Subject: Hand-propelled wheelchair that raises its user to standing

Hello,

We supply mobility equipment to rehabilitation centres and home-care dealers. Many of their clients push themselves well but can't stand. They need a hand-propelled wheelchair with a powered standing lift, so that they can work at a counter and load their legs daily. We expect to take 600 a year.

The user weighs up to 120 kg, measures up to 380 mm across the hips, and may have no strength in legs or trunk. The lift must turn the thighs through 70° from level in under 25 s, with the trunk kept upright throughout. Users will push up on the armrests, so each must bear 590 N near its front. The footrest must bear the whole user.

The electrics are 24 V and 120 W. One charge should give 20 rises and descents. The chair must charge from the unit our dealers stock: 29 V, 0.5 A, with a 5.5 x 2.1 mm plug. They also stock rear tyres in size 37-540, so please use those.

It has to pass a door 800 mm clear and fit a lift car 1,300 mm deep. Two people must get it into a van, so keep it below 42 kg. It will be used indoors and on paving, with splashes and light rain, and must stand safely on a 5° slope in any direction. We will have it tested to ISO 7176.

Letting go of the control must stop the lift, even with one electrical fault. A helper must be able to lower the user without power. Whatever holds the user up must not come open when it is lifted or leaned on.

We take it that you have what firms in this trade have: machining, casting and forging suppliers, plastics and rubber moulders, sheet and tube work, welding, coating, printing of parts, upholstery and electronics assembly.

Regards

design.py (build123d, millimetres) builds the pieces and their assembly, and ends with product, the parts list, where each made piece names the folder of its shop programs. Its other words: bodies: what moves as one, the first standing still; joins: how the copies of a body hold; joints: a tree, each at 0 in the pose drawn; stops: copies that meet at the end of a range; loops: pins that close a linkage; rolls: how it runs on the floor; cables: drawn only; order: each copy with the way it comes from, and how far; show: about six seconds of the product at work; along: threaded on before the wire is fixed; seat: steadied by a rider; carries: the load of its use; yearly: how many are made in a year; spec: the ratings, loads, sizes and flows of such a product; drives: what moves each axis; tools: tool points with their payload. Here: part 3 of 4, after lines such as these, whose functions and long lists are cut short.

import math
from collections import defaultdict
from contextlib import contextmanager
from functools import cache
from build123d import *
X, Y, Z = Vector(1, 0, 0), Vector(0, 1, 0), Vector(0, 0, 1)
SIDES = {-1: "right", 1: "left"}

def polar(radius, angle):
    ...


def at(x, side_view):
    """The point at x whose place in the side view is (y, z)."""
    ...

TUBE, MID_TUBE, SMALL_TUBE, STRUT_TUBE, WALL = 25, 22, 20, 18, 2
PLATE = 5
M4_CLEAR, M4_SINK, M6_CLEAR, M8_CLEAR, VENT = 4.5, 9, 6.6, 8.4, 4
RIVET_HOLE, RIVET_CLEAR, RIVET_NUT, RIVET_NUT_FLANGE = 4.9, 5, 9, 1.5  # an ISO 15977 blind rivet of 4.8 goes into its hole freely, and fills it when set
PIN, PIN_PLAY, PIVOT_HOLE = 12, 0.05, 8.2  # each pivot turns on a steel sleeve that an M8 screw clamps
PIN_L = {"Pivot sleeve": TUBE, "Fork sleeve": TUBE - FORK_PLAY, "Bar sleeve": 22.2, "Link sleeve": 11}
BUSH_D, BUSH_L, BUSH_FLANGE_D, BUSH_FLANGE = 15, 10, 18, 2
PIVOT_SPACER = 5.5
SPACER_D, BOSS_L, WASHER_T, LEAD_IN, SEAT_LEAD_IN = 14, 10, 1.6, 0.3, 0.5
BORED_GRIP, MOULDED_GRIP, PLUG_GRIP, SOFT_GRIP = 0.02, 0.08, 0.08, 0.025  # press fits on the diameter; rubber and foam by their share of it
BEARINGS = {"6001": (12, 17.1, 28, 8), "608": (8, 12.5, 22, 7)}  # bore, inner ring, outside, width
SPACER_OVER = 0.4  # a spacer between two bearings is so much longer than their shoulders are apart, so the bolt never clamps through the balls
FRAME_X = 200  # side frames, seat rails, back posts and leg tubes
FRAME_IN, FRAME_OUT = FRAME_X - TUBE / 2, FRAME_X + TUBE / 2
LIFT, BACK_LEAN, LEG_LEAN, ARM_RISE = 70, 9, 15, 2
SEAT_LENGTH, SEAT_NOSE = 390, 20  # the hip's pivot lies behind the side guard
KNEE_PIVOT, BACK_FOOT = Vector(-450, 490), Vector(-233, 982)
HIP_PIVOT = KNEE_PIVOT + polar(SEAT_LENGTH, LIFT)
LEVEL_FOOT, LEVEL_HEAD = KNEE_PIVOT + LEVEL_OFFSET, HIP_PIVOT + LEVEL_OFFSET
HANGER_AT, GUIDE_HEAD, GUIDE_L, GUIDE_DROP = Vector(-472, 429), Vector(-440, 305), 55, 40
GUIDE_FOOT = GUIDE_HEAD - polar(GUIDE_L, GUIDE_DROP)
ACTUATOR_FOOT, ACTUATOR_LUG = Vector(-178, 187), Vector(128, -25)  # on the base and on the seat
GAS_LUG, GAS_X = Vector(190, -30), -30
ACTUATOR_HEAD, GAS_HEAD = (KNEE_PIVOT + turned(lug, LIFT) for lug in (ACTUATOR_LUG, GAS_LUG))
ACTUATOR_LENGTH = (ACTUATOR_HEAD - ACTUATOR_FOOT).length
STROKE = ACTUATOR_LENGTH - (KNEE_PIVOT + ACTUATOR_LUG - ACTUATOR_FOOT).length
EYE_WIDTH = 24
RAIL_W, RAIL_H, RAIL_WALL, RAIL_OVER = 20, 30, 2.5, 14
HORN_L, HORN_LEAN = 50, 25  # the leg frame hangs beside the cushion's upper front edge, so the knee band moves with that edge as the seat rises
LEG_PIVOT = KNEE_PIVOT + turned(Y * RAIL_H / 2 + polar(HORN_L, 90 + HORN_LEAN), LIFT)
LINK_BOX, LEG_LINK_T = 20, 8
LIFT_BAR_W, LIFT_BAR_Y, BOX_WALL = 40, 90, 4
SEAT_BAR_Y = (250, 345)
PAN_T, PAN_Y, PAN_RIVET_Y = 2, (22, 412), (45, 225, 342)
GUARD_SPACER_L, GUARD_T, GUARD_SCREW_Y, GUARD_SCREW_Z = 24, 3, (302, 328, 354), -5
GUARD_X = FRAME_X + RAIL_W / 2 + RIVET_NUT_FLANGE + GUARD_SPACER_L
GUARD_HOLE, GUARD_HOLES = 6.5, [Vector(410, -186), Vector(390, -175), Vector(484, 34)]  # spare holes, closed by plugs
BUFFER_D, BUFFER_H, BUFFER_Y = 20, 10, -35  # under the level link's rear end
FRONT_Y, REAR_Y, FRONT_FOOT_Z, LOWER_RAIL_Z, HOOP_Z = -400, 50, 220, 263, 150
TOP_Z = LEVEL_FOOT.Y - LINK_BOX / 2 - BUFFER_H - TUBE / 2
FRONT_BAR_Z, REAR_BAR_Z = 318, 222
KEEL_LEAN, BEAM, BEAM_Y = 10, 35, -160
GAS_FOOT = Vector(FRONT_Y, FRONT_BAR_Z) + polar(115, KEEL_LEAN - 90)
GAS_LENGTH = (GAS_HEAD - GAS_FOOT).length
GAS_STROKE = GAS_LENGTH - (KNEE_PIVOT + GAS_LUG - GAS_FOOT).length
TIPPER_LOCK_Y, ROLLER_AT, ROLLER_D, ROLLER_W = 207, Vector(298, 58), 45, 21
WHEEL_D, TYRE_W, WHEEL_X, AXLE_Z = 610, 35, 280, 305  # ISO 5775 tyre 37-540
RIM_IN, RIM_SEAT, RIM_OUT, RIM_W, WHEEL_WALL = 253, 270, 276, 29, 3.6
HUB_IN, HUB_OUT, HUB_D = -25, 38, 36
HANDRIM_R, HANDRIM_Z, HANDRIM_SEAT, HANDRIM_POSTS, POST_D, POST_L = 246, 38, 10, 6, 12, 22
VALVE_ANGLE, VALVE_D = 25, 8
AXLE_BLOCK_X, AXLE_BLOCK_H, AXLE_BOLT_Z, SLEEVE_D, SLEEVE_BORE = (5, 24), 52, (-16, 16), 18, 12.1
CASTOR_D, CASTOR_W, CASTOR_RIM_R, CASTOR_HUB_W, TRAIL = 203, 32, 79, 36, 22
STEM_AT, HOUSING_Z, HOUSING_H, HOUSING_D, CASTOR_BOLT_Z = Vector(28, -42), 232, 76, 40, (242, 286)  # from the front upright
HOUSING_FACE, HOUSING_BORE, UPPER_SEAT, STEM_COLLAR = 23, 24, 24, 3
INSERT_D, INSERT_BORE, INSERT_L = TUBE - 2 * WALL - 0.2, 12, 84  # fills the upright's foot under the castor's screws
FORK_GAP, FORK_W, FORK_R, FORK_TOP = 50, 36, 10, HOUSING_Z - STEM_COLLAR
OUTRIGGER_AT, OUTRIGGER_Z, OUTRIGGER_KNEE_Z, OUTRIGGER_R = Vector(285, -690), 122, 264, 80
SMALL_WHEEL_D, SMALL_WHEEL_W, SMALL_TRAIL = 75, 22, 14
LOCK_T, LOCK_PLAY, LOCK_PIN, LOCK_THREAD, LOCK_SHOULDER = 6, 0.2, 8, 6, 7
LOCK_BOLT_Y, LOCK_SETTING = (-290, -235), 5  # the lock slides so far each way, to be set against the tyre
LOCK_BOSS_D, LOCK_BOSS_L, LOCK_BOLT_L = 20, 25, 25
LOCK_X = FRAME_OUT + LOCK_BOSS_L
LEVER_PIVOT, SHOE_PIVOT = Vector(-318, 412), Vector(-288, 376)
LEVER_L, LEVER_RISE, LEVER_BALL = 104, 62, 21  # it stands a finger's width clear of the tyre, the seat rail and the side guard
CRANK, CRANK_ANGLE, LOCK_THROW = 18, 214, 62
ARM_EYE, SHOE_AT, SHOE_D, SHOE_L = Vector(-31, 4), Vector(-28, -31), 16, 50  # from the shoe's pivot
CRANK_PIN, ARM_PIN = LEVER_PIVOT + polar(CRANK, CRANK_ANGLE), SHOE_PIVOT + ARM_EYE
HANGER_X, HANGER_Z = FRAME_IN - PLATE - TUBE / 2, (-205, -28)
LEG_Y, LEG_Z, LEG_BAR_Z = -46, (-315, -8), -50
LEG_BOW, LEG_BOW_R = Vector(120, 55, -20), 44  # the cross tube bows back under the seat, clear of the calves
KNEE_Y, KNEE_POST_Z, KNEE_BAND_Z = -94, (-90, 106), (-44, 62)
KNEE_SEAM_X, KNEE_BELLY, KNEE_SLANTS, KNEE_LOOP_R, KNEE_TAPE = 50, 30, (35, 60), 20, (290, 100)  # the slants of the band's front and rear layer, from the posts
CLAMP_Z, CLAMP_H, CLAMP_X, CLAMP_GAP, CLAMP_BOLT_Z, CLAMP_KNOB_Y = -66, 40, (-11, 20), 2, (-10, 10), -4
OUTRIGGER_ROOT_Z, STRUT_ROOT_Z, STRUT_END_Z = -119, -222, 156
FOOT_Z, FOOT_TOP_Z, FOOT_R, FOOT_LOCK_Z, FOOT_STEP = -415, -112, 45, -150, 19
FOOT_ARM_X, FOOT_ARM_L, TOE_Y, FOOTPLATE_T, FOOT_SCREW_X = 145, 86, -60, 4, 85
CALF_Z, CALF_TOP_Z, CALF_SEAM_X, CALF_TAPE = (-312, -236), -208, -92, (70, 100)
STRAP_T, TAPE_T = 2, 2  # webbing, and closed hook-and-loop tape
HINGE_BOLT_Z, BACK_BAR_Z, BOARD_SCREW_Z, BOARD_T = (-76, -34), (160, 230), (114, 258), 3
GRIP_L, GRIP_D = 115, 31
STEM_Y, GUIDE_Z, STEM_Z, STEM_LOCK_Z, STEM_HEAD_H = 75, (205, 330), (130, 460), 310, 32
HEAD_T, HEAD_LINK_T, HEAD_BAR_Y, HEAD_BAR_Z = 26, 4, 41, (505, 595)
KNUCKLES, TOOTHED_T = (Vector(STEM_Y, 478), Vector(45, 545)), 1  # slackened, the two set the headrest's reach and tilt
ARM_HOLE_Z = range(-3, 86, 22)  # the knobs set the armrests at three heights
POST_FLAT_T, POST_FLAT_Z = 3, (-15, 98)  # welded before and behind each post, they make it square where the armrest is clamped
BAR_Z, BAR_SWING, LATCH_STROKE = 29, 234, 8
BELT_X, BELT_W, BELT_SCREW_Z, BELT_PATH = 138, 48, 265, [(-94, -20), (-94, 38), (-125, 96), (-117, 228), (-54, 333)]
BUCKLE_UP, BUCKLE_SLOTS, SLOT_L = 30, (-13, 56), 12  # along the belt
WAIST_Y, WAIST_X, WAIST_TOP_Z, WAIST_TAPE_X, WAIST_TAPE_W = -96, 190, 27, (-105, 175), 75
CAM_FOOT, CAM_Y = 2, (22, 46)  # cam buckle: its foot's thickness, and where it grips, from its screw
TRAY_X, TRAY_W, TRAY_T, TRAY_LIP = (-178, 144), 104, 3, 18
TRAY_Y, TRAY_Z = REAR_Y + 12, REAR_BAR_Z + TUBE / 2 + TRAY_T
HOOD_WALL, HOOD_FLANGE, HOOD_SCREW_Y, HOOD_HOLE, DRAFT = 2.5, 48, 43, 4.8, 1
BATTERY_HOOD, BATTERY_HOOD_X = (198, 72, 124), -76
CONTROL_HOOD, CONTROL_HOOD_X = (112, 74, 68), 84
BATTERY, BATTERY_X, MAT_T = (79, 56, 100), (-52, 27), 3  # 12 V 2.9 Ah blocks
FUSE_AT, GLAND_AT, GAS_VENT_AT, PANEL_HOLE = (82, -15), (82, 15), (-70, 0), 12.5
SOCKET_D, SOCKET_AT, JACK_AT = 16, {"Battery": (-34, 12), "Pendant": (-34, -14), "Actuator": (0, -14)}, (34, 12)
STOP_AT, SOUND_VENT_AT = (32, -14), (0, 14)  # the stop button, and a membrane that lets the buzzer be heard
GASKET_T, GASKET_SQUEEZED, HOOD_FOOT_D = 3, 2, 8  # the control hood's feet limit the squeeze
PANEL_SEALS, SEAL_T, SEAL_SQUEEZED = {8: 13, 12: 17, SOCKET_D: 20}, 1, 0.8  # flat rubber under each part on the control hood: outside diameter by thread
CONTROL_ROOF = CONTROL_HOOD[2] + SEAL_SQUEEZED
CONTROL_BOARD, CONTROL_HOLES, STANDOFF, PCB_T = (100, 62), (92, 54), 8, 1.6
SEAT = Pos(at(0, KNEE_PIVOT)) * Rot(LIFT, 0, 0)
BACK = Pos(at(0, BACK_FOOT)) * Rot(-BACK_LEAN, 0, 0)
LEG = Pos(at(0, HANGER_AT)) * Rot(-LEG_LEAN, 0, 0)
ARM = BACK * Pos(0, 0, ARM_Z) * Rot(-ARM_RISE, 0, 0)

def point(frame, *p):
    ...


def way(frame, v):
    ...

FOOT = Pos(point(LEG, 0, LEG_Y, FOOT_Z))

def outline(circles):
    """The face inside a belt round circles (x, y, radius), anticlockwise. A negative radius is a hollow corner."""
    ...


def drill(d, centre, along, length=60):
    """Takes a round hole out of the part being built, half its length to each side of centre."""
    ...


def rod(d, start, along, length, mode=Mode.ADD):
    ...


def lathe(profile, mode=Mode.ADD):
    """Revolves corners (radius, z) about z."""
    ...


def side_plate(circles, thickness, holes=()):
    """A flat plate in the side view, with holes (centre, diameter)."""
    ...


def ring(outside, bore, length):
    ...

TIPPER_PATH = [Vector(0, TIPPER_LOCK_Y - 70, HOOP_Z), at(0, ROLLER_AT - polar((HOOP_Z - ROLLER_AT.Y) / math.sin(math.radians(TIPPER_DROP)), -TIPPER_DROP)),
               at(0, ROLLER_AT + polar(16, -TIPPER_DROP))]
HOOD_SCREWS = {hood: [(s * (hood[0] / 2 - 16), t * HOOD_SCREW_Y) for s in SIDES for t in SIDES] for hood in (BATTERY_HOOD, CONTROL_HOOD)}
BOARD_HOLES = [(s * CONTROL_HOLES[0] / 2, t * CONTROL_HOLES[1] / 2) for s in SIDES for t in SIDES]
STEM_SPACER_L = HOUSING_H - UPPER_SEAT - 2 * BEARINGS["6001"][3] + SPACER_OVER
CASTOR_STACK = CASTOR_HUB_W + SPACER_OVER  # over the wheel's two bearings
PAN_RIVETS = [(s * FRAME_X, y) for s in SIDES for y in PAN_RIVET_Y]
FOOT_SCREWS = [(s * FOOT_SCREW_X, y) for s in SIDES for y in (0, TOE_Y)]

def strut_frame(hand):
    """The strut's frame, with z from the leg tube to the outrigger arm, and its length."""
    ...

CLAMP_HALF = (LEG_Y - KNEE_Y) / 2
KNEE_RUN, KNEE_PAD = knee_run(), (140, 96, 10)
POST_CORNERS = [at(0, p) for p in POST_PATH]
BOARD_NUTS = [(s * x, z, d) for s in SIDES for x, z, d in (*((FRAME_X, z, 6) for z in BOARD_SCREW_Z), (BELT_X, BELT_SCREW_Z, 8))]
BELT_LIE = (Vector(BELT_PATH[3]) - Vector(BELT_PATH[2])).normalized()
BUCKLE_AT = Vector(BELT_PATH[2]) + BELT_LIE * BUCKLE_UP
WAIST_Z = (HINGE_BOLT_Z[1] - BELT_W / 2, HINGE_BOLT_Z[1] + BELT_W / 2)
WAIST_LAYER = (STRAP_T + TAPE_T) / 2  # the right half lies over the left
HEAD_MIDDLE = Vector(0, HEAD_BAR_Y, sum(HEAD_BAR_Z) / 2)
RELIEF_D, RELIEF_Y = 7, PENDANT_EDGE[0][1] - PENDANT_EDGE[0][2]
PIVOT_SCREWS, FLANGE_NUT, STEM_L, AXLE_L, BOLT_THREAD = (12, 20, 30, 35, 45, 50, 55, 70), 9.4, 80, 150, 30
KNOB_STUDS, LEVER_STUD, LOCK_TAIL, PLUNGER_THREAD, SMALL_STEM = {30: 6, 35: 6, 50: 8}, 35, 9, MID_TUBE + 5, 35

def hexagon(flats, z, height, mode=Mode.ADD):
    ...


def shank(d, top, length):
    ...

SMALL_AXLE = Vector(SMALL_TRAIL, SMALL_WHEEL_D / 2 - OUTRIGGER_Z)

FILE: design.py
def make_outrigger_hood():
    rows = [(-7.2, 0, 18, 18), (-20, 1, 20, 21), (-45, 7, 21, 27), (-75, 13, 21, 28), (-98, 16, 20, 19), (-106, 16, 18, 9)]  # z, middle, half width, half length
    with BuildPart() as part:
        loft([Pos(0, y, z) * outline([(s * (w - r), t * (d - r), r) for s, t in ((-1, -1), (1, -1), (1, 1), (-1, 1))]) for z, y, w, d in rows for r in [0.8 * min(w, d)]])
        extrude(Plane.XZ * outline([(0, -56, SMALL_WHEEL_W / 2 + 2), (0, -120, SMALL_WHEEL_W / 2 + 2)]), 70, both=True, mode=Mode.SUBTRACT)
        lathe([(0, 0), (5.1, 0), (5.1, -23.8), (7.2, -23.8), (7.2, -27.2), (0, -27.2)], Mode.SUBTRACT)
        rod(8, at(-22, SMALL_AXLE), X, 44)
    return part.part


def small_wheel(d, width, bore, edge):
    with BuildPart() as part:
        side = [(bore / 2, width / 2), *((d / 2 - edge + p.X, width / 2 - edge + p.Y) for p in (polar(edge, a) for a in (90, 60, 30, 0)))]
        lathe(side + [(r, -z) for r, z in reversed(side)])
    return part.part


def make_plug(tube_d, wall=WALL):
    r, rib = tube_d / 2, (tube_d + PLUG_GRIP) / 2 - wall
    with BuildPart() as part:
        lathe([(0, 3), (r - 2, 3), (r, 1.5), (r, 0), (rib, 0), (rib, -5.5), (rib - 0.8, -7), (rib - 2, -7), (rib - 2, 0), (0, 0)])
    return part.part


def make_box_plug(width, height, wall):
    with BuildPart() as part:
        extrude(Face.make_rect(width, height), 1.5, taper=20)
        extrude(Face.make_rect(width - 2 * wall + PLUG_GRIP, height - 2 * wall + PLUG_GRIP), -6)
        extrude(Face.make_rect(width - 2 * wall - 4, height - 2 * wall - 4), -6, mode=Mode.SUBTRACT)
    return part.part


def make_stem_cap():
    with BuildPart() as part:
        lathe([(0, 2), (17, 2), (19, 0), (14 + BORED_GRIP, 0), (14 + BORED_GRIP, -3), (12.5, -3), (12.5, 0), (0, 0)])
    return part.part


def make_ferrule():
    bore = SMALL_TUBE / 2 * (1 - SOFT_GRIP)
    with BuildPart() as part:
        lathe([(0, 4), (9, 4), (12, 1), (11.5, -12), (bore, -12), (bore, 0), (0, 0)])
    return part.part


def make_push_grip():
    r, bore = GRIP_D / 2, TUBE / 2 * (1 - SOFT_GRIP)
    with BuildPart() as part:
        lathe([(0, 4), (r - 4, 4), (r + 1, 0), (r + 1, -8), (r, -14), (r + 1.5, -GRIP_L / 2), (r - 0.5, 12 - GRIP_L), (r + 1, 4 - GRIP_L), (bore, 4 - GRIP_L), (bore, 0), (0, 0)])
    return part.part


def make_lever_grip():
    with BuildPart() as part:
        side_plate([(50, 0, 8), (LEVER_L, 0, 8)], LOCK_T + 6)
        fillet(part.faces().filter_by(Axis.X).edges(), 2.5)
        with Locations(Y * LEVER_L):
            Sphere(LEVER_BALL / 2, rotation=(90, 0, 0))
        extrude(Plane.YZ * outline([(0, 0, 6), (LEVER_L, 0, 6)]), LOCK_T / 2, both=True, mode=Mode.SUBTRACT)
    return part.part


def make_buffer():
    with BuildPart() as part:
        lathe([(0, BUFFER_H), (BUFFER_D / 2 - 2, BUFFER_H), (BUFFER_D / 2, BUFFER_H - 2), (BUFFER_D / 2, 0), *shank(6, 0, LEVER_STUD)])
    return part.part


def make_star_knob(length):
    d = KNOB_STUDS[length]
    with BuildPart() as part:
        with BuildSketch(Plane.XY.offset(14)):
            Circle(d + 8)
            with PolarLocations(d + 11, 5):
                Circle(6, mode=Mode.SUBTRACT)
        extrude(amount=11)
        lathe([(0, 27), (6, 26.5), (d + 3, 25), (d + 3, 14), (d + 1, 10), (d + 1, 0), *shank(d, 0, length)])
    return part.part


def make_clamp_lever(reach):
    """Its handle points along +y."""
    with BuildPart() as part:
        lathe([(0, 22), (6, 22), (8.5, 19), (8.5, 7), (6.5, 5), (6.5, 0), *shank(6, 0, LEVER_STUD)])
        side_plate([(4, 14, 6), (reach - 3.5, 22, 3.5)], 13)
    return part.part


def make_plunger_body():
    """Its collar bears on z = 0 from below."""
    with BuildPart() as part:
        hexagon(14, -6, 6)
        rod(10, (0, 0, 0), Z, PLUNGER_THREAD)
        drill(6.1, (0, 0, 0), Z, 80)
        rod(8.2, (0, 0, 8), Z, LATCH_STROKE + 3, Mode.SUBTRACT)
    return part.part


def make_plunger_pin():
    """The closing bar rides over its cone."""
    top, collar = PLUNGER_THREAD + LATCH_STROKE - 0.5, 8 + LATCH_STROKE
    with BuildPart() as part:
        lathe([(0, top), (0.7, top), (3, top - 2.3), (3, collar + 3), (4, collar + 3), (4, collar), (3, collar), (3, -6.2), (7, -6.2), (7, -14), (12.5, -18), (12.5, -23), (8, -26), (0, -27)])
    return part.part


def belt_bar(y):
    with Locations((0, y, 0)):
        Box(BELT_W + 8, SLOT_L, STRAP_T + 1.5, align=(Align.CENTER, Align.CENTER, Align.MAX))
        Box(BELT_W + 1, SLOT_L, STRAP_T - 0.04, align=(Align.CENTER, Align.CENTER, Align.MAX), mode=Mode.SUBTRACT)


def make_buckle():
    with BuildPart() as part:
        with BuildSketch():
            with Locations((0, 42)):
                RectangleRounded(BELT_W + 8, 42, 1)
        extrude(amount=13)
        fillet(part.faces().sort_by(Axis.Z)[-1].edges(), 0.9)
        belt_bar(BUCKLE_SLOTS[1])
        with Locations((0, 49, 13)):
            Box(32, 18, 10, mode=Mode.SUBTRACT)
        with Locations((0, 33, 5)):
            Box(30, 24, 2.5, mode=Mode.SUBTRACT)
    return part.part


def make_buckle_tongue():
    with BuildPart() as part:
        with BuildSketch():
            RectangleRounded(62, 42, 5)
        extrude(amount=13)
        fillet(part.faces().sort_by(Axis.Z)[-1].edges(), 2.5)
        belt_bar(BUCKLE_SLOTS[0])
        with Locations((0, BUCKLE_SLOTS[0], 13)):
            Box(50, 3, 6, mode=Mode.SUBTRACT)
        with Locations((0, 33, 5)):
            Box(30, 24, 2.5)
    return part.part


def make_cam_buckle():
    """Screwed on through its foot."""
    (near, far), half = CAM_Y, BELT_W / 2 + 4
    with BuildPart() as part:
        extrude(outline([(0, 0, 13), (half, near, 0), (half, far, 0), (-half, far, 0), (-half, near, 0)]), CAM_FOOT)
        side_plate([(near, CAM_FOOT, 0), (far, CAM_FOOT, 0), (far - 4, CAM_FOOT + 7, 4), (near + 2, CAM_FOOT + 4, 2)], 2 * half)
        with Locations((0, (near + far) / 2, CAM_FOOT)):
            Box(BELT_W + 1, far - near, STRAP_T - 0.04, align=(Align.CENTER, Align.CENTER, Align.MIN), mode=Mode.SUBTRACT)
        drill(M8_CLEAR, (0, 0, 0), Z)
    return part.part


def make_tape(length, width):
    with BuildPart() as part:
        Box(length, TAPE_T, width)
    return part.part


def make_buckle_button():
    with BuildPart() as part:
        with Locations((0, 49, 11)):
            Box(32, 18, 6)
    return part.part


def eye(z, d, height):
    with Locations((0, 0, z)):
        Cylinder(d / 2, EYE_WIDTH, rotation=(0, 90, 0))
    with Locations((0, 0, z + height / 2)):
        Box(EYE_WIDTH, 0.7 * d, abs(height))
    drill(PIN, (0, 0, z), X)


MOTOR_AT, MOTOR_D, MOTOR_END = Vector(34, 52), 58, -140


def make_actuator_case():
    """z runs from its lower eye along the screw; the motor lies across, with its worm in the gearbox."""
    tube_end = ACTUATOR_LENGTH - STROKE - 38
    with BuildPart() as part:
        eye(0, 24, 24)
        with BuildSketch(Plane.XY.offset(22)):
            Circle(32)
            with Locations((0, 17)):
                Rectangle(64, 34)
        extrude(amount=60)
        rod(60, at(-32, MOTOR_AT), X, 64)
        rod(MOTOR_D, at(MOTOR_END, MOTOR_AT), X, -MOTOR_END - 32)
        rod(24, at(MOTOR_END - 5, MOTOR_AT), X, 5)
        lathe([(0, 82), (22, 82), (22, 100), (18, 104), (18, tube_end - 10), (19, tube_end - 10), (19, tube_end), (0, tube_end)])
        rod(24.2, (0, 0, 60), Z, tube_end, Mode.SUBTRACT)
    return part.part


def make_actuator_rod():
    """With no power, turning the ring under its eye winds the rod in and lowers the seat"""
    with BuildPart() as part:
        rod(30, (0, 0, ACTUATOR_LENGTH - 37), Z, 11)
        rod(24, (0, 0, 60 + STROKE), Z, ACTUATOR_LENGTH - STROKE - 78)
        eye(ACTUATOR_LENGTH, 22, -20)
    return part.part


GAS_BODY = GAS_LENGTH - GAS_STROKE - 32


def make_gas_cylinder():
    with BuildPart() as part:
        eye(0, 20, 12)
        lathe([(0, 11), (6, 11), (6, 30), (9.5, 34), (9.5, GAS_BODY), (4.05, GAS_BODY), (4.05, 38), (0, 38)])
    return part.part


def make_gas_rod():
    with BuildPart() as part:
        rod(8, (0, 0, 38 + GAS_STROKE), Z, GAS_LENGTH - GAS_STROKE - 48)
        eye(GAS_LENGTH, 20, -14)
    return part.part


def make_battery():
    with BuildPart() as part:
        Box(*BATTERY, align=(Align.CENTER, Align.CENTER, Align.MIN))
        with Locations(*[(s * 28, 18, BATTERY[2] + 2.5) for s in SIDES]):
            Box(4.8, 0.8, 5)
    return part.part


def make_fuse_holder():
    with BuildPart() as part:
        lathe([(0, 9), (6, 9), (6.5, 2), (8, 2), (8, 0), (6, 0), (6, -10), (5, -10), (5, -26), (1.5, -26), (1.5, -32), (0, -32)])
    return part.part


def make_gland():
    with BuildPart() as part:
        hexagon(15, 0, 3.5)
        lathe([(0, -8), (6, -8), (6, 5.5), (8.35, 5.5), (8.35, 16), (6, 22), (0, 22)])
        drill(6.5, (0, 0, 0), Z)
    return part.part


def make_socket():
    with BuildPart() as part:
        lathe([(0, 9), (SOCKET_D / 2, 9), (SOCKET_D / 2, 2), (9.5, 2), (9.5, 0), (SOCKET_D / 2, 0), (SOCKET_D / 2, -8), (5, -8), (5, -14), (0, -14)])
    return part.part


def make_lead_plug():
    with BuildPart() as part:
        lathe([(SOCKET_D / 2, 2), (9.5, 2), (9.5, 12), (7.5, 13), (7.5, 30), (5, 36), (0, 36), (0, 9), (SOCKET_D / 2, 9)])
    return part.part


def make_jack():
    with BuildPart() as part:
        lathe([(2.8, 2), (5, 2), (5, 0), (4, 0), (4, -8), (3.25, -8), (3.25, -13), (0, -13), (0, -8), (2.8, -8)])
    return part.part


def make_jack_cap():
    bore = 5 * (1 - SOFT_GRIP)
    with BuildPart() as part:
        lathe([(0, 4.5), (5.5, 4.5), (6.5, 3.5), (6.5, 0), (bore, 0), (bore, 1.8), (0, 1.8)])
    return part.part


def make_panel_seal(d):
    return ring(PANEL_SEALS[d], d, SEAL_T)


def make_vent_plug():
    with BuildPart() as part:
        hexagon(17, 0, 4)
        lathe([(3, -10), (6, -10), (6, 4), (8, 4), (8, 7), (0, 8), (0, 4), (3, 4)])
    return part.part


def make_stop_button():
    with BuildPart() as part:
        lathe([(0, 22), (8, 21), (12.5, 18), (12.5, 13), (6, 12), (6, 6), (9.5, 6), (9.5, 0), (SOCKET_D / 2, 0), (SOCKET_D / 2, -12), (7, -12), (7, -28), (0, -28)])
    return part.part


CLIP_EYE = 4.5


def make_cable_clip():
    """The lead runs along y, and is pushed in from above."""
    with BuildPart() as part:
        Box(16, 16, 1.5, align=(Align.CENTER, Align.CENTER, Align.MIN))
        Box(7, 8, 7.5, align=(Align.CENTER, Align.CENTER, Align.MIN))
        drill(4.1, Z * CLIP_EYE, Y)
        with Locations(Z * CLIP_EYE):
            Box(3, 8, 4, align=(Align.CENTER, Align.CENTER, Align.MIN), mode=Mode.SUBTRACT)
    return part.part


def make_strain_relief():
    with BuildPart() as part:
        lathe([(2, -4.4), (5, -4.4), (5, -2.4), (RELIEF_D / 2, -2.4), (RELIEF_D / 2, 0), (5.5, 0), (5.5, 6), (3.2, 26), (2, 26)])
    return part.part


# ================================================================ putting it together, step by step
# Tightening: M12 castor stems 50 N m, M12 axles 40 N m, M8 pivots, knuckles, castor housings and wheel locks 15 N m, any screw through a tube with no sleeve in it 2.5 N m.
# A machine screw that has no lock nut goes in with medium thread lock.
places, bodies, joins, joints, loops, stops, order = defaultdict(list), defaultdict(list), [], [], [], [], []
open_steps = [order]


def on(origin, z, x=None):
    """The place of a piece whose z axis points along z."""
    return Plane(Vector(origin), x_dir=x, z_dir=z).location


def listed(v):
    return [round(c, 4) + 0.0 for c in v]


def copy_of(piece, place, body):
    places[piece].append(place)
    bodies[body].append(name := f"{piece}-{len(places[piece])}")
    return name


def step(names, source, travel):
    """source: the side that the copies come from, or several straight moves from their place outward."""
    moves = {"path": [listed(v) for v in source]} if isinstance(source, list) else {"from": listed(source.normalized()), "travel": travel} if source else {}
    open_steps[-1].append({"put": names, **moves})


def fit(piece, place, body, source=None, travel=80, **held):
    """Adds a copy and its step. held: the kind of join, with the copies that it joins this one to."""
    name = copy_of(piece, place, body)
    step([name], source, travel)
    joins.extend([name, other, kind] for kind, others in held.items() for other in ([others] if isinstance(others, str) else others))
    return name


def thread_in(piece, place, body, **held):
    """A band that is threaded into its place."""
    name = fit(piece, place, body, **held)
    open_steps[-1][-1]["in_place"] = "threaded"
    return name


def closure(piece, place, body, bands):
    thread_in(piece, place, body, sew=bands)


@contextmanager
def group(name, source=None, travel=150):
    open_steps[-1].append({"group": name, "steps": (steps := [])})
    open_steps.append(steps)
    yield
    open_steps.pop()
    step(["@" + name], source, travel)


def screw(piece, seat, out, body, length, spin=None):
    return fit(piece, on(seat, out, spin), body, out, length + 5)


def bolt(piece, seat, out, grip, body, d=6, spin=None, nut_way=None, capped=False):
    """A screw whose head bears at seat, and its lock nut behind what it grips."""
    name = screw(piece, seat, out, body, grip + 18, spin)
    nut = fit(f"Lock nut M{d}", place := on(seat - out * grip, -out), body, nut_way or -out, 18)
    if capped:
        fit(f"Nut cap M{d}", place, body, -out, 15, press=nut)
    return name


def sleeve(piece, foot, along, body, source=None, travel=30):
    fit(piece, on(foot, along), body, source or along, travel)


def fork_sleeve(middle, along, body, source=None, travel=30):
    sleeve("Fork sleeve", middle - along * PIN_L["Fork sleeve"] / 2, along, body, source, travel)


def liner(middle, source, body):
    """A sleeve across a frame tube, so that the pivot's screw clamps through solid steel"""
    sleeve("Pivot sleeve", middle - source * TUBE / 2, source, body)


def pivot(grip, seat, out, body, nut_way=None, capped=False):
    """A screw whose head bears at seat, and its flange nut: they clamp the pivot's sleeve to its holder. Near the legs the head is inboard, and the nut is capped."""
    length = min(n for n in PIVOT_SCREWS if n > grip + FLANGE_NUT + 2)
    screw(f"Pivot screw {length}", seat, out, body, length)
    nut = fit("Flange lock nut M8", place := on(seat - out * grip, -out), body, nut_way or -out, length - grip + 2)
    if capped:
        fit("Nut cap M8", place, body, -out, 18, press=nut)


def bushes(host, body, centres, width, sides=SIDES):
    for centre in centres:
        for s in sides:
            fit("Bush", on(centre + X * (s * width / 2), X * s), body, X * s, 15, press=host)  # sold 0.04 over the size that is drawn


def ball_bearing(size, face, out, housing, shaft_body, housing_body, travel=40):
    """face: where its inner side lies; out: the side that it is pressed in from."""
    rings = [copy_of(f"Bearing {size} {kind} ring", on(face, out), body) for kind, body in (("outer", housing_body), ("inner", shaft_body))]
    step(rings, out, travel)
    joins.append([rings[0], housing, "press"])
    return rings[1]


def plug(size, end, out, tube, body):
    fit(f"Tube plug {size}", on(end, out), body, out, 12, press=tube)


def box_plugs(piece, frame, start, end, tube, body):
    for y, out in ((start, -Y), (end, Y)):
        fit(piece, frame * on(Y * y, out, X), body, way(frame, out), 12, press=tube)


def joint(name, parent, centre, axis=X, kind="hinge", moves=None, **more):
    joints.append({"name": name, "type": kind, "on": parent, "moves": moves or name, "at": listed(centre), "axis": listed(axis), **more})


def loop(first, second, centre):
    loops.append({"between": [first, second], "at": listed(centre), "axis": listed(X)})


def strut_place(x, foot, head):
    return on(at(x, foot), at(0, head - foot), X)


PLATE_IN, PLATE_OUT = FRAME_IN - PLATE / 2, FRAME_OUT + PLATE / 2
LUG_X = (EYE_WIDTH + 1 + PLATE) / 2
UP_SEAT, UP_BACK, UP_LEG, UP_ARM = (way(frame, Z) for frame in (SEAT, BACK, LEG, ARM))
side_tube, link_lug, seat_rail, back_post, waist_cam, leg_tube, outrigger = {}, {}, {}, {}, {}, {}, {}


def side_frame(s):
    with group(f"{SIDES[s]} side frame", X * s):
        side_tube[s] = tube = fit("Side tube", Pos(s * FRAME_X, 0, 0), "base")
        fit("Upright insert", Pos(s * FRAME_X, FRONT_Y, FRONT_FOOT_Z), "base", -Z, INSERT_L + 10, weld=tube)
        for y in LOCK_BOLT_Y:
            fit("Lock boss", on((s * FRAME_X, y, TOP_Z), X * s, Y), "base", X * s, weld=tube)
        fit("Lower rail", Pos(s * FRAME_X, (FRONT_Y + REAR_Y) / 2, LOWER_RAIL_Z), "base", -Z, 160, weld=tube)
        for x, source in ((PLATE_IN, -X), (PLATE_OUT, X)):
            fit("Pivot plate", Pos(at(s * x, KNEE_PIVOT)), "base", source * s, weld=tube)
        link_lug[s] = fit("Link lug", Pos(at(s * PLATE_IN, GUIDE_HEAD)), "base", -X * s, weld=tube)


def base_frame():
    """TIG welded in a fixture, drilled in line and powder coated, like the seat, back and leg frames."""
    with group("base frame"):
        side_frame(-1)
        front = fit("Front bar", Pos(0, FRONT_Y, FRONT_BAR_Z), "base", X, weld=link_lug[-1])
        rear = fit("Rear bar", Pos(0, REAR_Y, REAR_BAR_Z), "base", X, weld=side_tube[-1])
        side_frame(1)
        joins.extend([[front, link_lug[1], "weld"], [rear, side_tube[1], "weld"]])
        keel = fit("Keel", Pos(), "base", -Z, weld=front)
        hoop = fit("Hoop", Pos(0, 0, HOOP_Z), "base", [Y * 20, -Z * 80], weld=[keel, *side_tube.values()])
        gussets = [fit("Gusset", Pos(s * PLATE_IN, BEAM_Y, HOOP_Z), "base", [-X * s * 60, Z * 330], weld=[hoop, f"Lower rail-{k}"]) for k, s in enumerate(SIDES, 1)]
        beam = fit("Beam", Pos(0, BEAM_Y, HOOP_Z), "base", -Z, weld=gussets)
        for s in SIDES:
            fit("Beam lug", Pos(s * LUG_X, BEAM_Y, HOOP_Z), "base", Z - Y * 0.2, 300, weld=beam)
        fit("Tray", Pos(0, TRAY_Y, TRAY_Z), "base", Z, 260, weld=rear)
        for s in SIDES:
            fit("Nut boss", on((s * FRAME_IN, TIPPER_LOCK_Y, HOOP_Z), -X * s), "base", -X * s, weld=hoop)
    for s in SIDES:
        bolt("Seat buffer", Vector(s * FRAME_X, BUFFER_Y, TOP_Z + TUBE / 2), Z, TUBE, "base")


def seat_frame():
    with group("seat frame", way(SEAT, Y) - Y * 0.8, 200):
        seat_rail[-1] = fit("Right seat rail", SEAT * Pos(-FRAME_X, 0, 0), "seat")
        bars = [fit(piece, SEAT * Pos(0, y, 0), "seat", X, weld=seat_rail[-1]) for piece, y in (("Lift bar", LIFT_BAR_Y), *(("Seat bar", y) for y in SEAT_BAR_Y))]
        seat_rail[1] = fit("Left seat rail", SEAT * Pos(FRAME_X, 0, 0), "seat", X, weld=bars)
        for s in SIDES:
            fit("Spine plate", SEAT * Pos(s * LUG_X, 0, 0), "seat", -UP_SEAT, weld=bars[:2])
        for s in SIDES:
            horn = fit("Rail horn", frame := SEAT * Pos(s * FRAME_X, 0, RAIL_H / 2) * Rot(HORN_LEAN, 0, 0), "seat", UP_SEAT, weld=seat_rail[s])
            fit("Rail plug", frame * Pos(0, 0, HORN_L + RAIL_OVER), "seat", way(frame, Z), 12, press=horn)
            box_plugs("Rail plug", SEAT * Pos(s * FRAME_X, 0, 0), -SEAT_NOSE, SEAT_LENGTH + RAIL_OVER, seat_rail[s], "seat")
            for centre, host, holder in ((KNEE_PIVOT, seat_rail[s], "base"), (HIP_PIVOT, seat_rail[s], "back"), (LEG_PIVOT, horn, "legs")):
                bushes(host, "seat", [at(s * FRAME_X, centre)], RAIL_W)
                fork_sleeve(at(s * FRAME_X, centre), X * s, holder)
    for s in SIDES:
        pivot(TUBE + 2 * PLATE, at(s * (FRAME_IN - PLATE), KNEE_PIVOT), -X * s, "base", capped=True)
    joint("seat", "base", at(0, KNEE_PIVOT), range=[-LIFT, 0])
    stops.append({"joint": "seat", "at": -LIFT, "between": ["Level link-1", "Seat buffer-1"]})


def back_frame():
    with group("back frame", Z + Y * 0.3):
        back_post[-1] = fit("Back post", BACK * Pos(-FRAME_X, 0, 0), "back")
        bars = [fit("Back bar", BACK * Pos(0, 0, z), "back", X, weld=back_post[-1]) for z in BACK_BAR_Z]
        back_post[1] = fit("Back post", BACK * Pos(FRAME_X, 0, 0), "back", X, weld=bars)
        web = fit("Guide web", BACK, "back", way(BACK, Y), weld=bars)
        guide = fit("Stem guide", BACK * Pos(0, STEM_Y, 0), "back", way(BACK, Y), weld=web)
        fit("Nut boss", on(point(BACK, -TUBE / 2, STEM_Y, STEM_LOCK_Z), -X), "back", -X, weld=guide)
        for s in SIDES:
            out = X * s
            for t in SIDES:
                fit("Post flat", BACK * Pos(s * FRAME_X, t * (TUBE + POST_FLAT_T) / 2, sum(POST_FLAT_Z) / 2), "back", way(BACK, Y * t), weld=back_post[s])
            plug("25x3", point(BACK, POST_CORNERS[0] + out * FRAME_X), -UP_BACK, back_post[s], "back")
            for z in HINGE_BOLT_Z:
                liner(point(BACK, s * FRAME_X, 0, z), out, "back")
            fit("Outer hinge plate", BACK * Pos(s * PLATE_OUT, 0, 0), "back", out, 40)
            inner = fit("Inner hinge plate", BACK * Pos(s * PLATE_IN, 0, 0), "back", -out, 40)
            for z in ARM_HOLE_Z:
                fit("Clinch nut M8", on(point(BACK, s * (FRAME_IN - PLATE), 0, z), -out), "back", -out, 10, press=inner)
            waist_cam[s] = fit("Cam buckle", BACK * on((s * (FRAME_IN - PLATE), 0, HINGE_BOLT_Z[1]), -out, -Z * s), "back", -out, 40)
            for z, foot in zip(HINGE_BOLT_Z, (0, CAM_FOOT)):
                pivot(TUBE + 2 * PLATE + foot, point(BACK, s * (FRAME_OUT + PLATE), 0, z), out, "back")
    joint("back", "seat", at(0, HIP_PIVOT))
    for s, side in SIDES.items():
        pivot(TUBE + 2 * PLATE, at(s * (FRAME_OUT + PLATE), HIP_PIVOT), X * s, "back")
        ends = ((LEVEL_FOOT, "base"), (LEVEL_HEAD, "back"))
        with group(body := f"{side} level link", Y + Z * 0.1, 700):
            link = fit("Level link", frame := Pos(at(s * FRAME_X, LEVEL_FOOT)) * Rot(LIFT, 0, 0), body)
            box_plugs("Link plug", frame, -RAIL_OVER, SEAT_LENGTH + RAIL_OVER, link, body)
            for centre, holder in ends:
                bushes(link, body, [at(s * FRAME_X, centre)], LINK_BOX)
                fork_sleeve(at(s * FRAME_X, centre), X * s, holder)
        for centre, holder in ends:
            pivot(TUBE + 2 * PLATE, at(s * (FRAME_OUT + PLATE), centre), X * s, holder)
        joint(body, "base", at(s * FRAME_X, LEVEL_FOOT))
        loop(body, "back", at(s * FRAME_X, LEVEL_HEAD))


def leg_side(s):
    with group(f"{SIDES[s]} leg side", way(LEG, (s * (HANGER_X - LEG_BOW.X), -LEG_BOW.Y, 0))):
        leg_tube[s] = tube = fit("Leg tube", LEG * Pos(s * FRAME_X, LEG_Y, 0), "legs")
        ahead = Vector(s * (OUTRIGGER_AT.X - FRAME_X), OUTRIGGER_AT.Y - point(LEG, 0, LEG_Y, STRUT_ROOT_Z).Y)
        strut = fit(f"{SIDES[s].title()} outrigger strut", strut_frame(s)[0], "legs", ahead, weld=tube)
        outrigger[s] = fit(f"{SIDES[s].title()} outrigger arm", Pos(s * OUTRIGGER_AT.X, OUTRIGGER_AT.Y, OUTRIGGER_Z), "legs", ahead, weld=[tube, strut])
        fit("Black nut boss", on(point(LEG, s * FRAME_IN, LEG_Y, FOOT_LOCK_Z), -X * s), "legs", -X * s, weld=tube)
        fit("Leg cheek", LEG * Pos(s * PLATE_OUT, 0, 0), "legs", X * s, weld=tube)
        plates = [fit(f"{which} leg plate", LEG * Pos(s * PLATE_IN, 0, 0), "legs", -X * s, weld=tube) for which in ("Upper", "Lower")]
        return fit("Hanger", LEG * Pos(s * HANGER_X, 0, 0), "legs", -X * s, weld=plates)


def leg_frame():
    with group("leg frame", -Y, 250):
        hangers = [leg_side(-1)]
        bar = fit("Leg bar", LEG, "legs", way(LEG, (HANGER_X - LEG_BOW.X, LEG_BOW.Y, 0)), weld=hangers[0])
        hangers.append(leg_side(1))
        joins.append([bar, hangers[1], "weld"])
        for s, hanger in zip(SIDES, hangers):
            for z, out in zip(HANGER_Z, (-UP_LEG, UP_LEG)):
                plug(TUBE, point(LEG, s * HANGER_X, 0, z), out, hanger, "legs")
            plug(TUBE, point(LEG, s * FRAME_X, LEG_Y, LEG_Z[1]), UP_LEG, leg_tube[s], "legs")
    joint("legs", "seat", at(0, LEG_PIVOT))
    link_x = FRAME_IN - PLATE - BUSH_FLANGE - LEG_LINK_T / 2 - 0.5
    for s, side in SIDES.items():
        pivot(TUBE + 2 * PLATE, at(s * (FRAME_IN - PLATE), LEG_PIVOT), -X * s, "legs", capped=True)
        with group(body := f"{side} leg link", [-X * s * 50, -Z * 20, -Y * 400]):
            link = fit("Leg link", Pos(at(s * link_x, GUIDE_FOOT)) * Rot(GUIDE_DROP, 0, 0), body)
            bushes(link, body, [at(s * link_x, p) for p in (GUIDE_FOOT, GUIDE_HEAD)], LEG_LINK_T, [s])
        for centre, holder in ((GUIDE_HEAD, "base"), (GUIDE_FOOT, "legs")):
            sleeve("Link sleeve", at(s * (FRAME_IN - PLATE), centre), -X * s, holder, travel=15)
            pivot(PLATE + PIN_L["Link sleeve"], at(s * (FRAME_IN - PLATE - PIN_L["Link sleeve"]), centre), -X * s, holder, capped=True)
        joint(body, "base", at(s * link_x, GUIDE_HEAD))
        loop(body, "legs", at(s * link_x, GUIDE_FOOT))


ACTUATOR, GAS_SPRING = strut_place(0, ACTUATOR_FOOT, ACTUATOR_HEAD), strut_place(GAS_X, GAS_FOOT, GAS_HEAD)


def lift_drive():
    ends, span = ((ACTUATOR_FOOT, "base"), (ACTUATOR_HEAD, "seat")), PIN_L["Pivot sleeve"]
    with group("actuator", way(ACTUATOR, Y), 500):
        step([copy_of("Actuator case", ACTUATOR, "actuator case"), copy_of("Actuator rod", ACTUATOR, "actuator rod")], None, 0)
        for centre, holder in ends:
            fork_sleeve(at(0, centre), X, holder)
    for centre, holder in ends:
        pivot(span + 2 * PLATE, at(-LUG_X - PLATE / 2, centre), -X, holder)
    joint("actuator case", "base", at(0, ACTUATOR_FOOT))
    joint("actuator", "actuator case", at(0, ACTUATOR_FOOT), way(ACTUATOR, Z), "slide", "actuator rod", range=[-round(STROKE, 2), 0])
    loop("actuator rod", "seat", at(0, ACTUATOR_HEAD))
    liner(at(0, GAS_FOOT), X, "base")
    fit("Pivot spacer", on(at(-TUBE / 2, GAS_FOOT), -X), "base", [-X * 30, -Z * 120])
    step([copy_of("Gas cylinder", GAS_SPRING, "gas cylinder"), copy_of("Gas rod", GAS_SPRING, "gas rod")], [-X * 60, Y * 30 + Z * 20, Y * 700 + Z * 330], 0)
    for foot_x, grip, centre, holder, nut_way in ((-TUBE / 2 - PIVOT_SPACER, PIVOT_SPACER + TUBE, GAS_FOOT, "base", None), (-LUG_X - PLATE / 2, PLATE, GAS_HEAD, "seat", [X * 15.3, UP_SEAT * 80])):
        sleeve("Pivot sleeve", at(foot_x, centre), -X, holder)
        pivot(span + grip, at(foot_x - span, centre), -X, holder, nut_way)
    joint("gas cylinder", "base", at(GAS_X, GAS_FOOT))
    joint("gas rod", "gas cylinder", at(GAS_X, GAS_FOOT), way(GAS_SPRING, Z), "slide", range=[-round(GAS_STROKE, 2), 0])
    loop("gas rod", "seat", at(GAS_X, GAS_HEAD))

def castor(s):
    side, out = SIDES[s], X * s
    fork, wheel = f"{side} castor", f"{side} castor wheel"
    stem = Vector(s * (FRAME_X + STEM_AT.X), FRONT_Y + STEM_AT.Y, HOUSING_Z)
    axle, width = Vector(stem.X, stem.Y + TRAIL, CASTOR_D / 2), BEARINGS["6001"][3]
    with group(fork + " head", out):
        housing = fit(f"{side.title()} castor housing", Pos(s * FRAME_X, FRONT_Y, HOUSING_Z), "base")
        ball_bearing("6001", stem + Z * width, -Z, housing, fork, "base")
        fit("Stem spacer", Pos(stem + Z * width), fork, Z)
        ball_bearing("6001", stem + Z * (width + STEM_SPACER_L), Z, housing, fork, "base")
        fit("Stem collar", Pos(stem - Z * STEM_COLLAR), fork, -Z)
        with group(f"{side} fork", -Z):
            crown = fit("Fork crown", Pos(stem - Z * STEM_COLLAR), fork)
            for t in SIDES:
                fit("Fork leg", Pos(stem - Z * STEM_COLLAR + X * (t * (FORK_GAP + PLATE) / 2)), fork, -Z, weld=crown)
        fit("Stem bolt", on(stem - Z * (STEM_COLLAR + PLATE), -Z), fork, -Z, 260)
        fit("Lock nut M12", Pos(stem + Z * (STEM_SPACER_L + 2 * width)), fork, Z, 40)
        fit("Stem cap", Pos(stem + Z * HOUSING_H), "base", Z, 10, press=housing)
    for z in CASTOR_BOLT_Z:
        pivot(HOUSING_FACE + TUBE / 2 + PLATE, Vector(s * (FRAME_X + HOUSING_FACE), FRONT_Y, z), out, "base", [-out * 40, -Z * 200], capped=True)
    inside = CASTOR_STACK / 2 - BEARINGS["608"][3]
    with group(wheel, -Z, 200):
        hub = fit("Castor hub", on(axle, out, Y), wheel)
        fit("Castor tyre", on(axle, out, Y), wheel, out, press=hub)
        ball_bearing("608", axle + out * inside, out, hub, fork, wheel)
        fit("Castor spacer", on(axle - out * inside, out), fork, -out)
        ball_bearing("608", axle - out * inside, -out, hub, fork, wheel)
        for t in SIDES:
            fit("Fork spacer", on(axle + X * (t * CASTOR_STACK / 2), X * t), fork, X * t)
    bolt("Screw M8x70", axle + out * (FORK_GAP / 2 + PLATE), out, FORK_GAP + 2 * PLATE, fork, 8)
    joint(fork, "base", stem, Z)
    joint(wheel, fork, axle)


def outrigger_castor(s):
    swivel, wheel = f"{SIDES[s]} outrigger castor", f"{SIDES[s]} outrigger wheel"
    top = Vector(s * OUTRIGGER_AT.X, OUTRIGGER_AT.Y, OUTRIGGER_Z)
    axle = top + at(0, SMALL_AXLE)
    step(unit := [copy_of("Outrigger expander", Pos(top), "legs"), copy_of("Outrigger stem", Pos(top), "legs"), copy_of("Outrigger hood", Pos(top), swivel), copy_of("Outrigger wheel", on(axle, X), wheel)], -Z, 50)
    joins.append([unit[0], outrigger[s], "press"])  # the stem's nut swells the rubber in the tube
    joint(swivel, "legs", top, Z)
    joint(wheel, swivel, axle)


def anti_tipper(s):
    out, roller = X * s, f"{SIDES[s]} roller"
    with group(f"{SIDES[s]} anti-tipper", Y, 120):
        tube = fit("Anti-tipper", Pos(s * FRAME_X, 0, 0), "base")
        plug(SMALL_TUBE, TIPPER_PATH[-1] + out * FRAME_X, (TIPPER_PATH[-1] - TIPPER_PATH[-2]).normalized(), tube, "base")
        span = PIN_L["Bar sleeve"]
        centre = at(s * (FRAME_X - (SMALL_TUBE + span) / 2), ROLLER_AT)
        sleeve("Bar sleeve", centre + out * span / 2, -out, "base")
        fit("Roller", on(centre, X), roller, -out)
        pivot(span + SMALL_TUBE, centre - out * span / 2, -out, "base")
    screw("Black clamp lever", Vector(s * FRAME_OUT, TIPPER_LOCK_Y, HOOP_Z), out, "base", LEVER_STUD, spin=Y * s)
    joint(roller, "base", centre)


def wheel_lock(s):
    side, out = SIDES[s], X * s
    lever, link, arm = (f"{side} lock {name}" for name in ("lever", "link", "shoe"))
    layer = lambda k, p: at(s * (LOCK_X + LOCK_T / 2 + k * (LOCK_T + LOCK_PLAY)), p)
    pins, washers = [], []
    with group(f"{side} wheel lock", out):
        plate = fit("Lock plate", Pos(layer(0, LEVER_PIVOT)), "base")
        with group(lever, out):
            handle = fit("Lock lever", Pos(layer(1, LEVER_PIVOT)), lever)
            fit("Lever grip", Pos(layer(1, LEVER_PIVOT)) * Rot(LEVER_RISE, 0, 0), lever, at(0, polar(1, LEVER_RISE)), press=handle)
        with group(arm, out):
            fit("Shoe arm", Pos(layer(1, SHOE_PIVOT)), arm)
            fit("Lock shoe", on(layer(1, SHOE_PIVOT + SHOE_AT) + out * LOCK_T / 2, out), arm, out)
            screw("Screw M6x16, thread lock", layer(1, SHOE_PIVOT + SHOE_AT) - out * LOCK_T / 2, -out, arm, 16)
        fit("Lock link", Pos(layer(2, CRANK_PIN)), link, out)
        for k, p, body in ((1, LEVER_PIVOT, "base"), (1, SHOE_PIVOT, "base"), (2, CRANK_PIN, lever), (2, ARM_PIN, arm)):
            washers.append(fit("Wave washer", on(layer(k, p) + out * (LOCK_T / 2 + 0.15), out), body, out, 15))
            pins.append(screw("Lock screw, thread lock", layer(k - 1, p) + out * (LOCK_T / 2 + LOCK_SHOULDER), out, body, LOCK_SHOULDER + LOCK_TAIL))
    for y in LOCK_BOLT_Y:
        fit("Washer M8", on(seat := Vector(s * (LOCK_X + LOCK_T), y, TOP_Z), out), "base", out)
        screw("Lock bolt", seat + out * WASHER_T, out, "base", LOCK_BOLT_L)  # a spanner reaches its head between the plate and the tyre
    joint(lever, "base", layer(1, LEVER_PIVOT), range=[0, LOCK_THROW], holds_by=[washers[0], handle])
    joint(arm, "base", layer(1, SHOE_PIVOT))
    joint(link, lever, layer(2, CRANK_PIN))
    loop(link, arm, layer(2, ARM_PIN))
    stops.extend({"joint": lever, "at": angle, "between": [pins[2], plate]} for angle in (0, LOCK_THROW))


def axle_blocks():
    """The sleeves' spigots are set in the axle tube with retaining compound, and each wheel's axle is a bolt"""
    sleeves = []
    for s, side in SIDES.items():
        out = X * s
        with group(f"{side} axle block", out):
            block = fit("Axle block", Pos(s * FRAME_X, REAR_Y, AXLE_Z) * Rot(0, 90 - 90 * s, 0), "base")
            sleeves.append(fit("Axle sleeve", on((s * (FRAME_X + AXLE_BLOCK_X[1]), 0, AXLE_Z), out), "base", out, press=block))
        if s < 0:
            tube = fit("Axle tube", Pos(0, 0, AXLE_Z), "base", X, 450)
        joins.append([tube, sleeves[-1], "glue"])
        for z in AXLE_BOLT_Z:
            bolt("Screw M6x45", Vector(s * (FRAME_X + AXLE_BLOCK_X[1]), REAR_Y, AXLE_Z + z), out, AXLE_BLOCK_X[1] + TUBE / 2, "base")


def rear_wheel(s):
    out, wheel = X * s, f"{SIDES[s]} wheel"
    centre, width = Vector(s * WHEEL_X, 0, AXLE_Z), BEARINGS["6001"][3]
    frame, axle_seat = on(centre, out, -Z), centre + out * (HUB_OUT + SPACER_OVER)
    seats = [point(frame, polar(HANDRIM_R, k * 360 / HANDRIM_POSTS) + Z * HANDRIM_SEAT) for k in range(HANDRIM_POSTS)]
    with group(wheel, out):
        hub = fit("Rear wheel", frame, wheel)
        ball_bearing("6001", axle_seat - out * width, out, hub, "base", wheel)
        fit("Hub spacer", on(centre + out * (HUB_IN + width), out), "base", -out)
        ball_bearing("6001", centre + out * (HUB_IN + width), -out, hub, "base", wheel)
        radial = way(frame, polar(1, VALVE_ANGLE))
        fit("Valve", on(centre + radial * RIM_SEAT, -radial), wheel, radial, 70, press=hub)  # part of the inner tube
        fit("Rear tyre", frame, wheel, -out, press=hub)
        with group(f"{SIDES[s]} handrim", out):
            rim = fit("Handrim", frame * Pos(0, 0, HANDRIM_Z) * Rot(0, 0, -180 / HANDRIM_POSTS), wheel)
            for seat in seats:
                fit("Handrim post", on(seat, out), wheel, -out, 30, weld=rim)
        for seat in seats:
            screw("Screw M6x16, thread lock", seat - out * 4, -out, wheel, 22)
    axle = screw("Axle bolt", axle_seat, out, "base", AXLE_L)
    fit("Hub cap", on(axle_seat, out), "base", out, 15, press=axle)
    joint(wheel, "base", centre)


BATTERY_BOX, CONTROL_BOX = Pos(BATTERY_HOOD_X, TRAY_Y, TRAY_Z), Pos(CONTROL_HOOD_X, TRAY_Y, TRAY_Z)
CONTROL_LID = CONTROL_BOX * Pos(0, 0, GASKET_SQUEEZED)


def panel_part(piece, nut, box, height, spot, seal=None):
    """seal: the thread's diameter, if it is drawn down on a rubber washer."""
    if seal:
        fit(f"Panel seal M{seal}", box * Pos(*spot, height), "base", Z, 10)
    name = screw(piece, point(box, *spot, height + (SEAL_SQUEEZED if seal else 0)), Z, "base", 35)
    fit(nut, on(point(box, *spot, height - HOOD_WALL), -Z), "base", -Z, height)
    return name


def electrics():
    hood_screws = [(point(box, *spot, 0), feet) for box, size, feet in ((CONTROL_BOX, CONTROL_HOOD, GASKET_SQUEEZED), (BATTERY_BOX, BATTERY_HOOD, 0)) for spot in HOOD_SCREWS[size]]
    for spot, _ in hood_screws:
        fit("Clinch nut M4", on(spot - Z * TRAY_T, -Z), "base", -Z, 10, press="Tray-1")
    for x, y in BOARD_HOLES:
        fit("Standoff", CONTROL_BOX * Pos(x, y, -TRAY_T), "base", -Z, 40, press="Tray-1")
    fit("Control board", CONTROL_BOX * Pos(0, 0, STANDOFF - TRAY_T), "base", Z, 220)
    for x, y in BOARD_HOLES:
        screw("Screw M3x6", point(CONTROL_BOX, x, y, STANDOFF - TRAY_T + PCB_T), Z, "base", 6)
    fit("Hood gasket", CONTROL_BOX, "base", Z, 220, glue="Tray-1")
    with group("control hood", Z, 220):
        fit("Control hood", CONTROL_LID, "base")
        for piece, spot in (*((f"{name} socket", spot) for name, spot in SOCKET_AT.items()), ("Stop button", STOP_AT)):
            panel_part(piece, "Socket nut", CONTROL_LID, CONTROL_HOOD[2], spot, SOCKET_D)
        panel_part("Vent plug", "Thin nut M12", CONTROL_LID, CONTROL_HOOD[2], SOUND_VENT_AT, 12)
        jack = panel_part("Charger socket", "Thin nut M8", CONTROL_LID, CONTROL_HOOD[2], JACK_AT, 8)
    cap = fit("Socket cap", mouth := CONTROL_LID * Pos(*JACK_AT, CONTROL_ROOF + SEAL_T - SEAL_SQUEEZED), "socket cap", Z, 10)
    joint("socket cap", "base", mouth.position, Z, "slide", range=[0, 10], loose=True, holds_by=[cap, jack])  # it is pulled off for charging
    fit("Battery mat", BATTERY_BOX * Pos(sum(BATTERY_X) / 2, 0, 0), "base", Z, 220, glue="Tray-1")
    for x in BATTERY_X:
        fit("Battery", BATTERY_BOX * Pos(x, 0, MAT_T - 1), "base", Z, 220)
    with group("battery hood", Z, 220):
        fit("Battery hood", BATTERY_BOX, "base")
        for piece, spot in (("Fuse holder", FUSE_AT), ("Gland", GLAND_AT), ("Vent plug", GAS_VENT_AT)):
            panel_part(piece, "Thin nut M12", BATTERY_BOX, BATTERY_HOOD[2], spot)
    for spot, feet in hood_screws:
        screw("Screw M4x10", spot + Z * (feet + HOOD_WALL), Z, "base", 12)
    for name, spot in SOCKET_AT.items():
        fit(f"{name} plug", CONTROL_LID * Pos(*spot, CONTROL_ROOF), "base", Z, 20)


def seat_top():
    pan = fit("Seat pan", SEAT * Pos(0, 0, RAIL_H / 2), "seat", UP_SEAT)
    for x, y in PAN_RIVETS:
        fit("Blind rivet", SEAT * Pos(x, y, RAIL_H / 2 + PAN_T), "seat", UP_SEAT, 15, crimp=seat_rail[1 if x > 0 else -1])  # rivets and rivet nuts swell behind the wall
    with group("seat cushion", UP_SEAT + Z * 0.3):
        foam = fit("Seat cushion", SEAT * Pos(0, 0, RAIL_H / 2 + PAN_T), "seat", glue=pan)  # held by hook-and-loop strips
        fit("Seat cover", SEAT * Pos(0, 0, RAIL_H / 2 + PAN_T), "seat", UP_SEAT, glue=foam)  # sewn, and closed under the foam
    for s, side in SIDES.items():
        out = X * s
        for y in GUARD_SCREW_Y:
            fit("Rivet nut", hole := on(point(SEAT, s * (FRAME_X + RAIL_W / 2), y, GUARD_SCREW_Z), out), "seat", out, crimp=seat_rail[s])
            fit("Guard spacer", hole * Pos(0, 0, RIVET_NUT_FLANGE), "seat", out)
        with group(f"{side} guard", out):
            guard = fit("Side guard", SEAT * Pos(s * (GUARD_X + GUARD_T / 2), 0, 0), "seat")
            fit(f"{side.title()} guard pad", SEAT * on(out * GUARD_X, -out, -Y * s), "seat", -out, glue=guard)
            for p in GUARD_HOLES:
                fit("Hole plug", SEAT * on(at(s * (GUARD_X + GUARD_T), p), out), "seat", out, 8, snap=guard)
        for y in GUARD_SCREW_Y:
            fit("Washer M6", on(seat := point(SEAT, s * (GUARD_X + GUARD_T), y, GUARD_SCREW_Z), out), "seat", out)
            screw("Screw M6x45", seat + out * WASHER_T, out, "seat", 45)


def footrest():
    with group("footrest", -UP_LEG, 220):
        loop_tube = fit("Footrest loop", FOOT, "legs")
        with group("toe frame", -Y):
            arms = [fit("Foot arm", FOOT * Pos(-FOOT_ARM_X, 0, 0), "legs", weld=loop_tube)]
            toe = fit("Toe tube", FOOT * Pos(0, TOE_Y, 0), "legs", X, weld=arms)
            arms.append(fit("Foot arm", FOOT * Pos(FOOT_ARM_X, 0, 0), "legs", X, weld=[loop_tube, toe]))
        for s, arm in zip(SIDES, arms):
            fit("Ferrule", on(point(FOOT, s * FOOT_ARM_X, -FOOT_ARM_L, 0), -Y), "legs", -Y, 20, press=arm)
        fit("Footplate", FOOT * Pos(0, 0, SMALL_TUBE / 2), "legs", Z)
        for x, y in FOOT_SCREWS:
            bolt("Screw M4x30", point(FOOT, x, y, SMALL_TUBE / 2 + FOOTPLATE_T), Z, SMALL_TUBE + FOOTPLATE_T, "legs", 4)
    for s in SIDES:
        screw("Red clamp lever", point(LEG, s * FRAME_OUT, LEG_Y, FOOT_LOCK_Z), X * s, "legs", LEVER_STUD, spin=(UP_LEG * -s).rotate(Axis.X, 25))
    strap = thread_in("Calf strap", LEG * Pos(0, LEG_Y, 0), "legs", tie=list(leg_tube.values()))
    closure("Calf tape", LEG * Pos(CALF_SEAM_X + CALF_TAPE[0] / 2, LEG_Y - TUBE / 2 - STRAP_T - TAPE_T / 2, (CALF_Z[0] + CALF_TOP_Z) / 2), "legs", strap)


def knee_support():
    posts = []
    for s in SIDES:
        out, middle = X * s, LEG * Pos(s * FRAME_X, (LEG_Y + KNEE_Y) / 2, CLAMP_Z)
        clamp = fit("Knee clamp", middle * Rot(0, 90 - 90 * s, 0), "legs", out)
        for z in CLAMP_BOLT_Z:
            bolt("Screw M6x45", point(middle, s * CLAMP_X[1], CLAMP_HALF, z), out, CLAMP_X[1] + TUBE / 2, "legs", capped=True)
        posts.append(post := fit("Knee post", LEG * Pos(s * FRAME_X, KNEE_Y, 0), "legs", UP_LEG, 60, clamp=clamp))
        screw("Star knob 30", point(middle, s * CLAMP_X[1], CLAMP_KNOB_Y, 0), out, "legs", 30)
        for z, end in zip(KNEE_POST_Z, (-UP_LEG, UP_LEG)):
            plug(SMALL_TUBE, point(LEG, s * FRAME_X, KNEE_Y, z), end, post, "legs")
    with group("knee band", UP_LEG, 170):
        middle = LEG * Pos(0, KNEE_Y - SMALL_TUBE / 2 - KNEE_BELLY, sum(KNEE_BAND_Z) / 2)
        band = fit("Knee band", LEG * Pos(0, KNEE_Y, 0), "legs", tie=posts)
        closure("Knee tape", middle * Pos(0, TAPE_T / 2, 0), "legs", band)
        for s in SIDES:
            fit("Knee pad", middle * on((s * (KNEE_PAD[0] / 2 + 10), TAPE_T + STRAP_T, 0), Y, X), "legs", way(LEG, Y), 30, glue=band)  # sewn into a pocket


BOARD = BACK * on((0, -TUBE / 2, 0), -Y, X)


def harness():
    """A waist belt and two shoulder belts, each let out or drawn in through a cam buckle."""
    behind = way(BACK, Y)
    waist = {s: thread_in(f"{side.title()} waist belt", BACK, "back", clamp=waist_cam[s]) for s, side in SIDES.items()}
    skew = Rot(0, 0, -math.degrees(math.atan2(WAIST_LAYER, BELT_X)))
    closure("Waist tape", BACK * Pos(0, WAIST_Y, 0) * skew * Pos(sum(WAIST_TAPE_X) / 2, 0, (WAIST_Z[0] + WAIST_TOP_Z) / 2), "back", list(waist.values()))
    for s in SIDES:
        frame, lie = BACK * Pos(s * BELT_X, 0, 0), at(0, BELT_LIE)
        cam = fit("Cam buckle", foot := frame * on((0, -TUBE / 2, BELT_SCREW_Z), Y, -X), "back", behind, 40)
        screw("Pivot screw 12", point(foot, Z * CAM_FOOT), behind, "back", 12)
        strap = thread_in("Buckle strap", frame, "back", sew=waist[s])
        seat = frame * on(at(0, BUCKLE_AT), X.cross(lie), X) * Pos(0, 0, STRAP_T / 2)
        tongue, socket, button = (copy_of(piece, seat, "back") for piece in ("Buckle tongue", "Buckle", "Buckle button"))
        step([tongue, socket, button], [way(BACK, lie) * (SLOT_L + 2), -behind * 100], 0)
        joins.append([tongue, strap, "clamp"])
        thread_in("Shoulder belt", frame, "back", clamp=[socket, cam])


def headrest():
    ahead, cheek = way(BACK, -Y), SMALL_TUBE / 2 + TOOTHED_T
    with group("headrest", UP_BACK, GUIDE_Z[1] - STEM_Z[0] + 20):
        stem = fit("Headrest stem", BACK * Pos(0, STEM_Y, 0), "back")
        fit("Stem head", BACK * Pos(0, STEM_Y, STEM_Z[1]), "back", UP_BACK, weld=stem)
        with group("headrest pad", ahead):
            core = fit("Headrest core", BACK * Pos(HEAD_MIDDLE), "back")
            bar = fit("Headrest bar", BACK * Pos(HEAD_MIDDLE), "back", -ahead, weld=core)
            fit("Headrest", BACK * Pos(HEAD_MIDDLE), "back", ahead, overmould=[core, bar])
        for s in SIDES:
            for p in KNUCKLES:
                fit("Toothed washer", on(point(BACK, at(s * SMALL_TUBE / 2, p)), X * s), "back", X * s - ahead)
            fit("Headrest link", BACK * Pos(at(s * (cheek + HEAD_LINK_T / 2), KNUCKLES[0])), "back", X * s - ahead)
        for p in KNUCKLES:
            pivot(2 * (cheek + HEAD_LINK_T), point(BACK, at(-cheek - HEAD_LINK_T, p)), -X, "back")
    screw("Star knob 35", point(BACK, TUBE / 2, STEM_Y, STEM_LOCK_Z), X, "back", 35)


def backrest():
    ahead, behind = way(BACK, -Y), way(BACK, Y)
    with group("backrest", ahead + Z * 0.4, 200):
        board = fit("Back board", BOARD, "back")
        for x, z, d in BOARD_NUTS:
            fit(f"Clinch nut M{d}", BOARD * Pos(x, z, BOARD_T), "back", ahead, 10, press=board)
        foam = fit("Back cushion", BOARD * Pos(0, 0, BOARD_T), "back", ahead, glue=board)  # held by hook-and-loop strips
        fit("Back cover", BOARD * Pos(0, 0, BOARD_T), "back", ahead, 140, glue=foam)  # sewn, and closed behind the foam
    for s in SIDES:
        for piece, z in zip(("Screw M6x35", "Star knob 35"), BOARD_SCREW_Z):
            screw(piece, point(BACK, s * FRAME_X, TUBE / 2, z), behind, "back", 35)
        end = way(BACK, POST_CORNERS[2] - POST_CORNERS[1]).normalized()
        fit("Push grip", on(point(BACK, POST_CORNERS[2] + X * (s * FRAME_X)), end), "back", end, GRIP_L + 5, press=back_post[s], glue=back_post[s])  # pushed on over wet grip adhesive
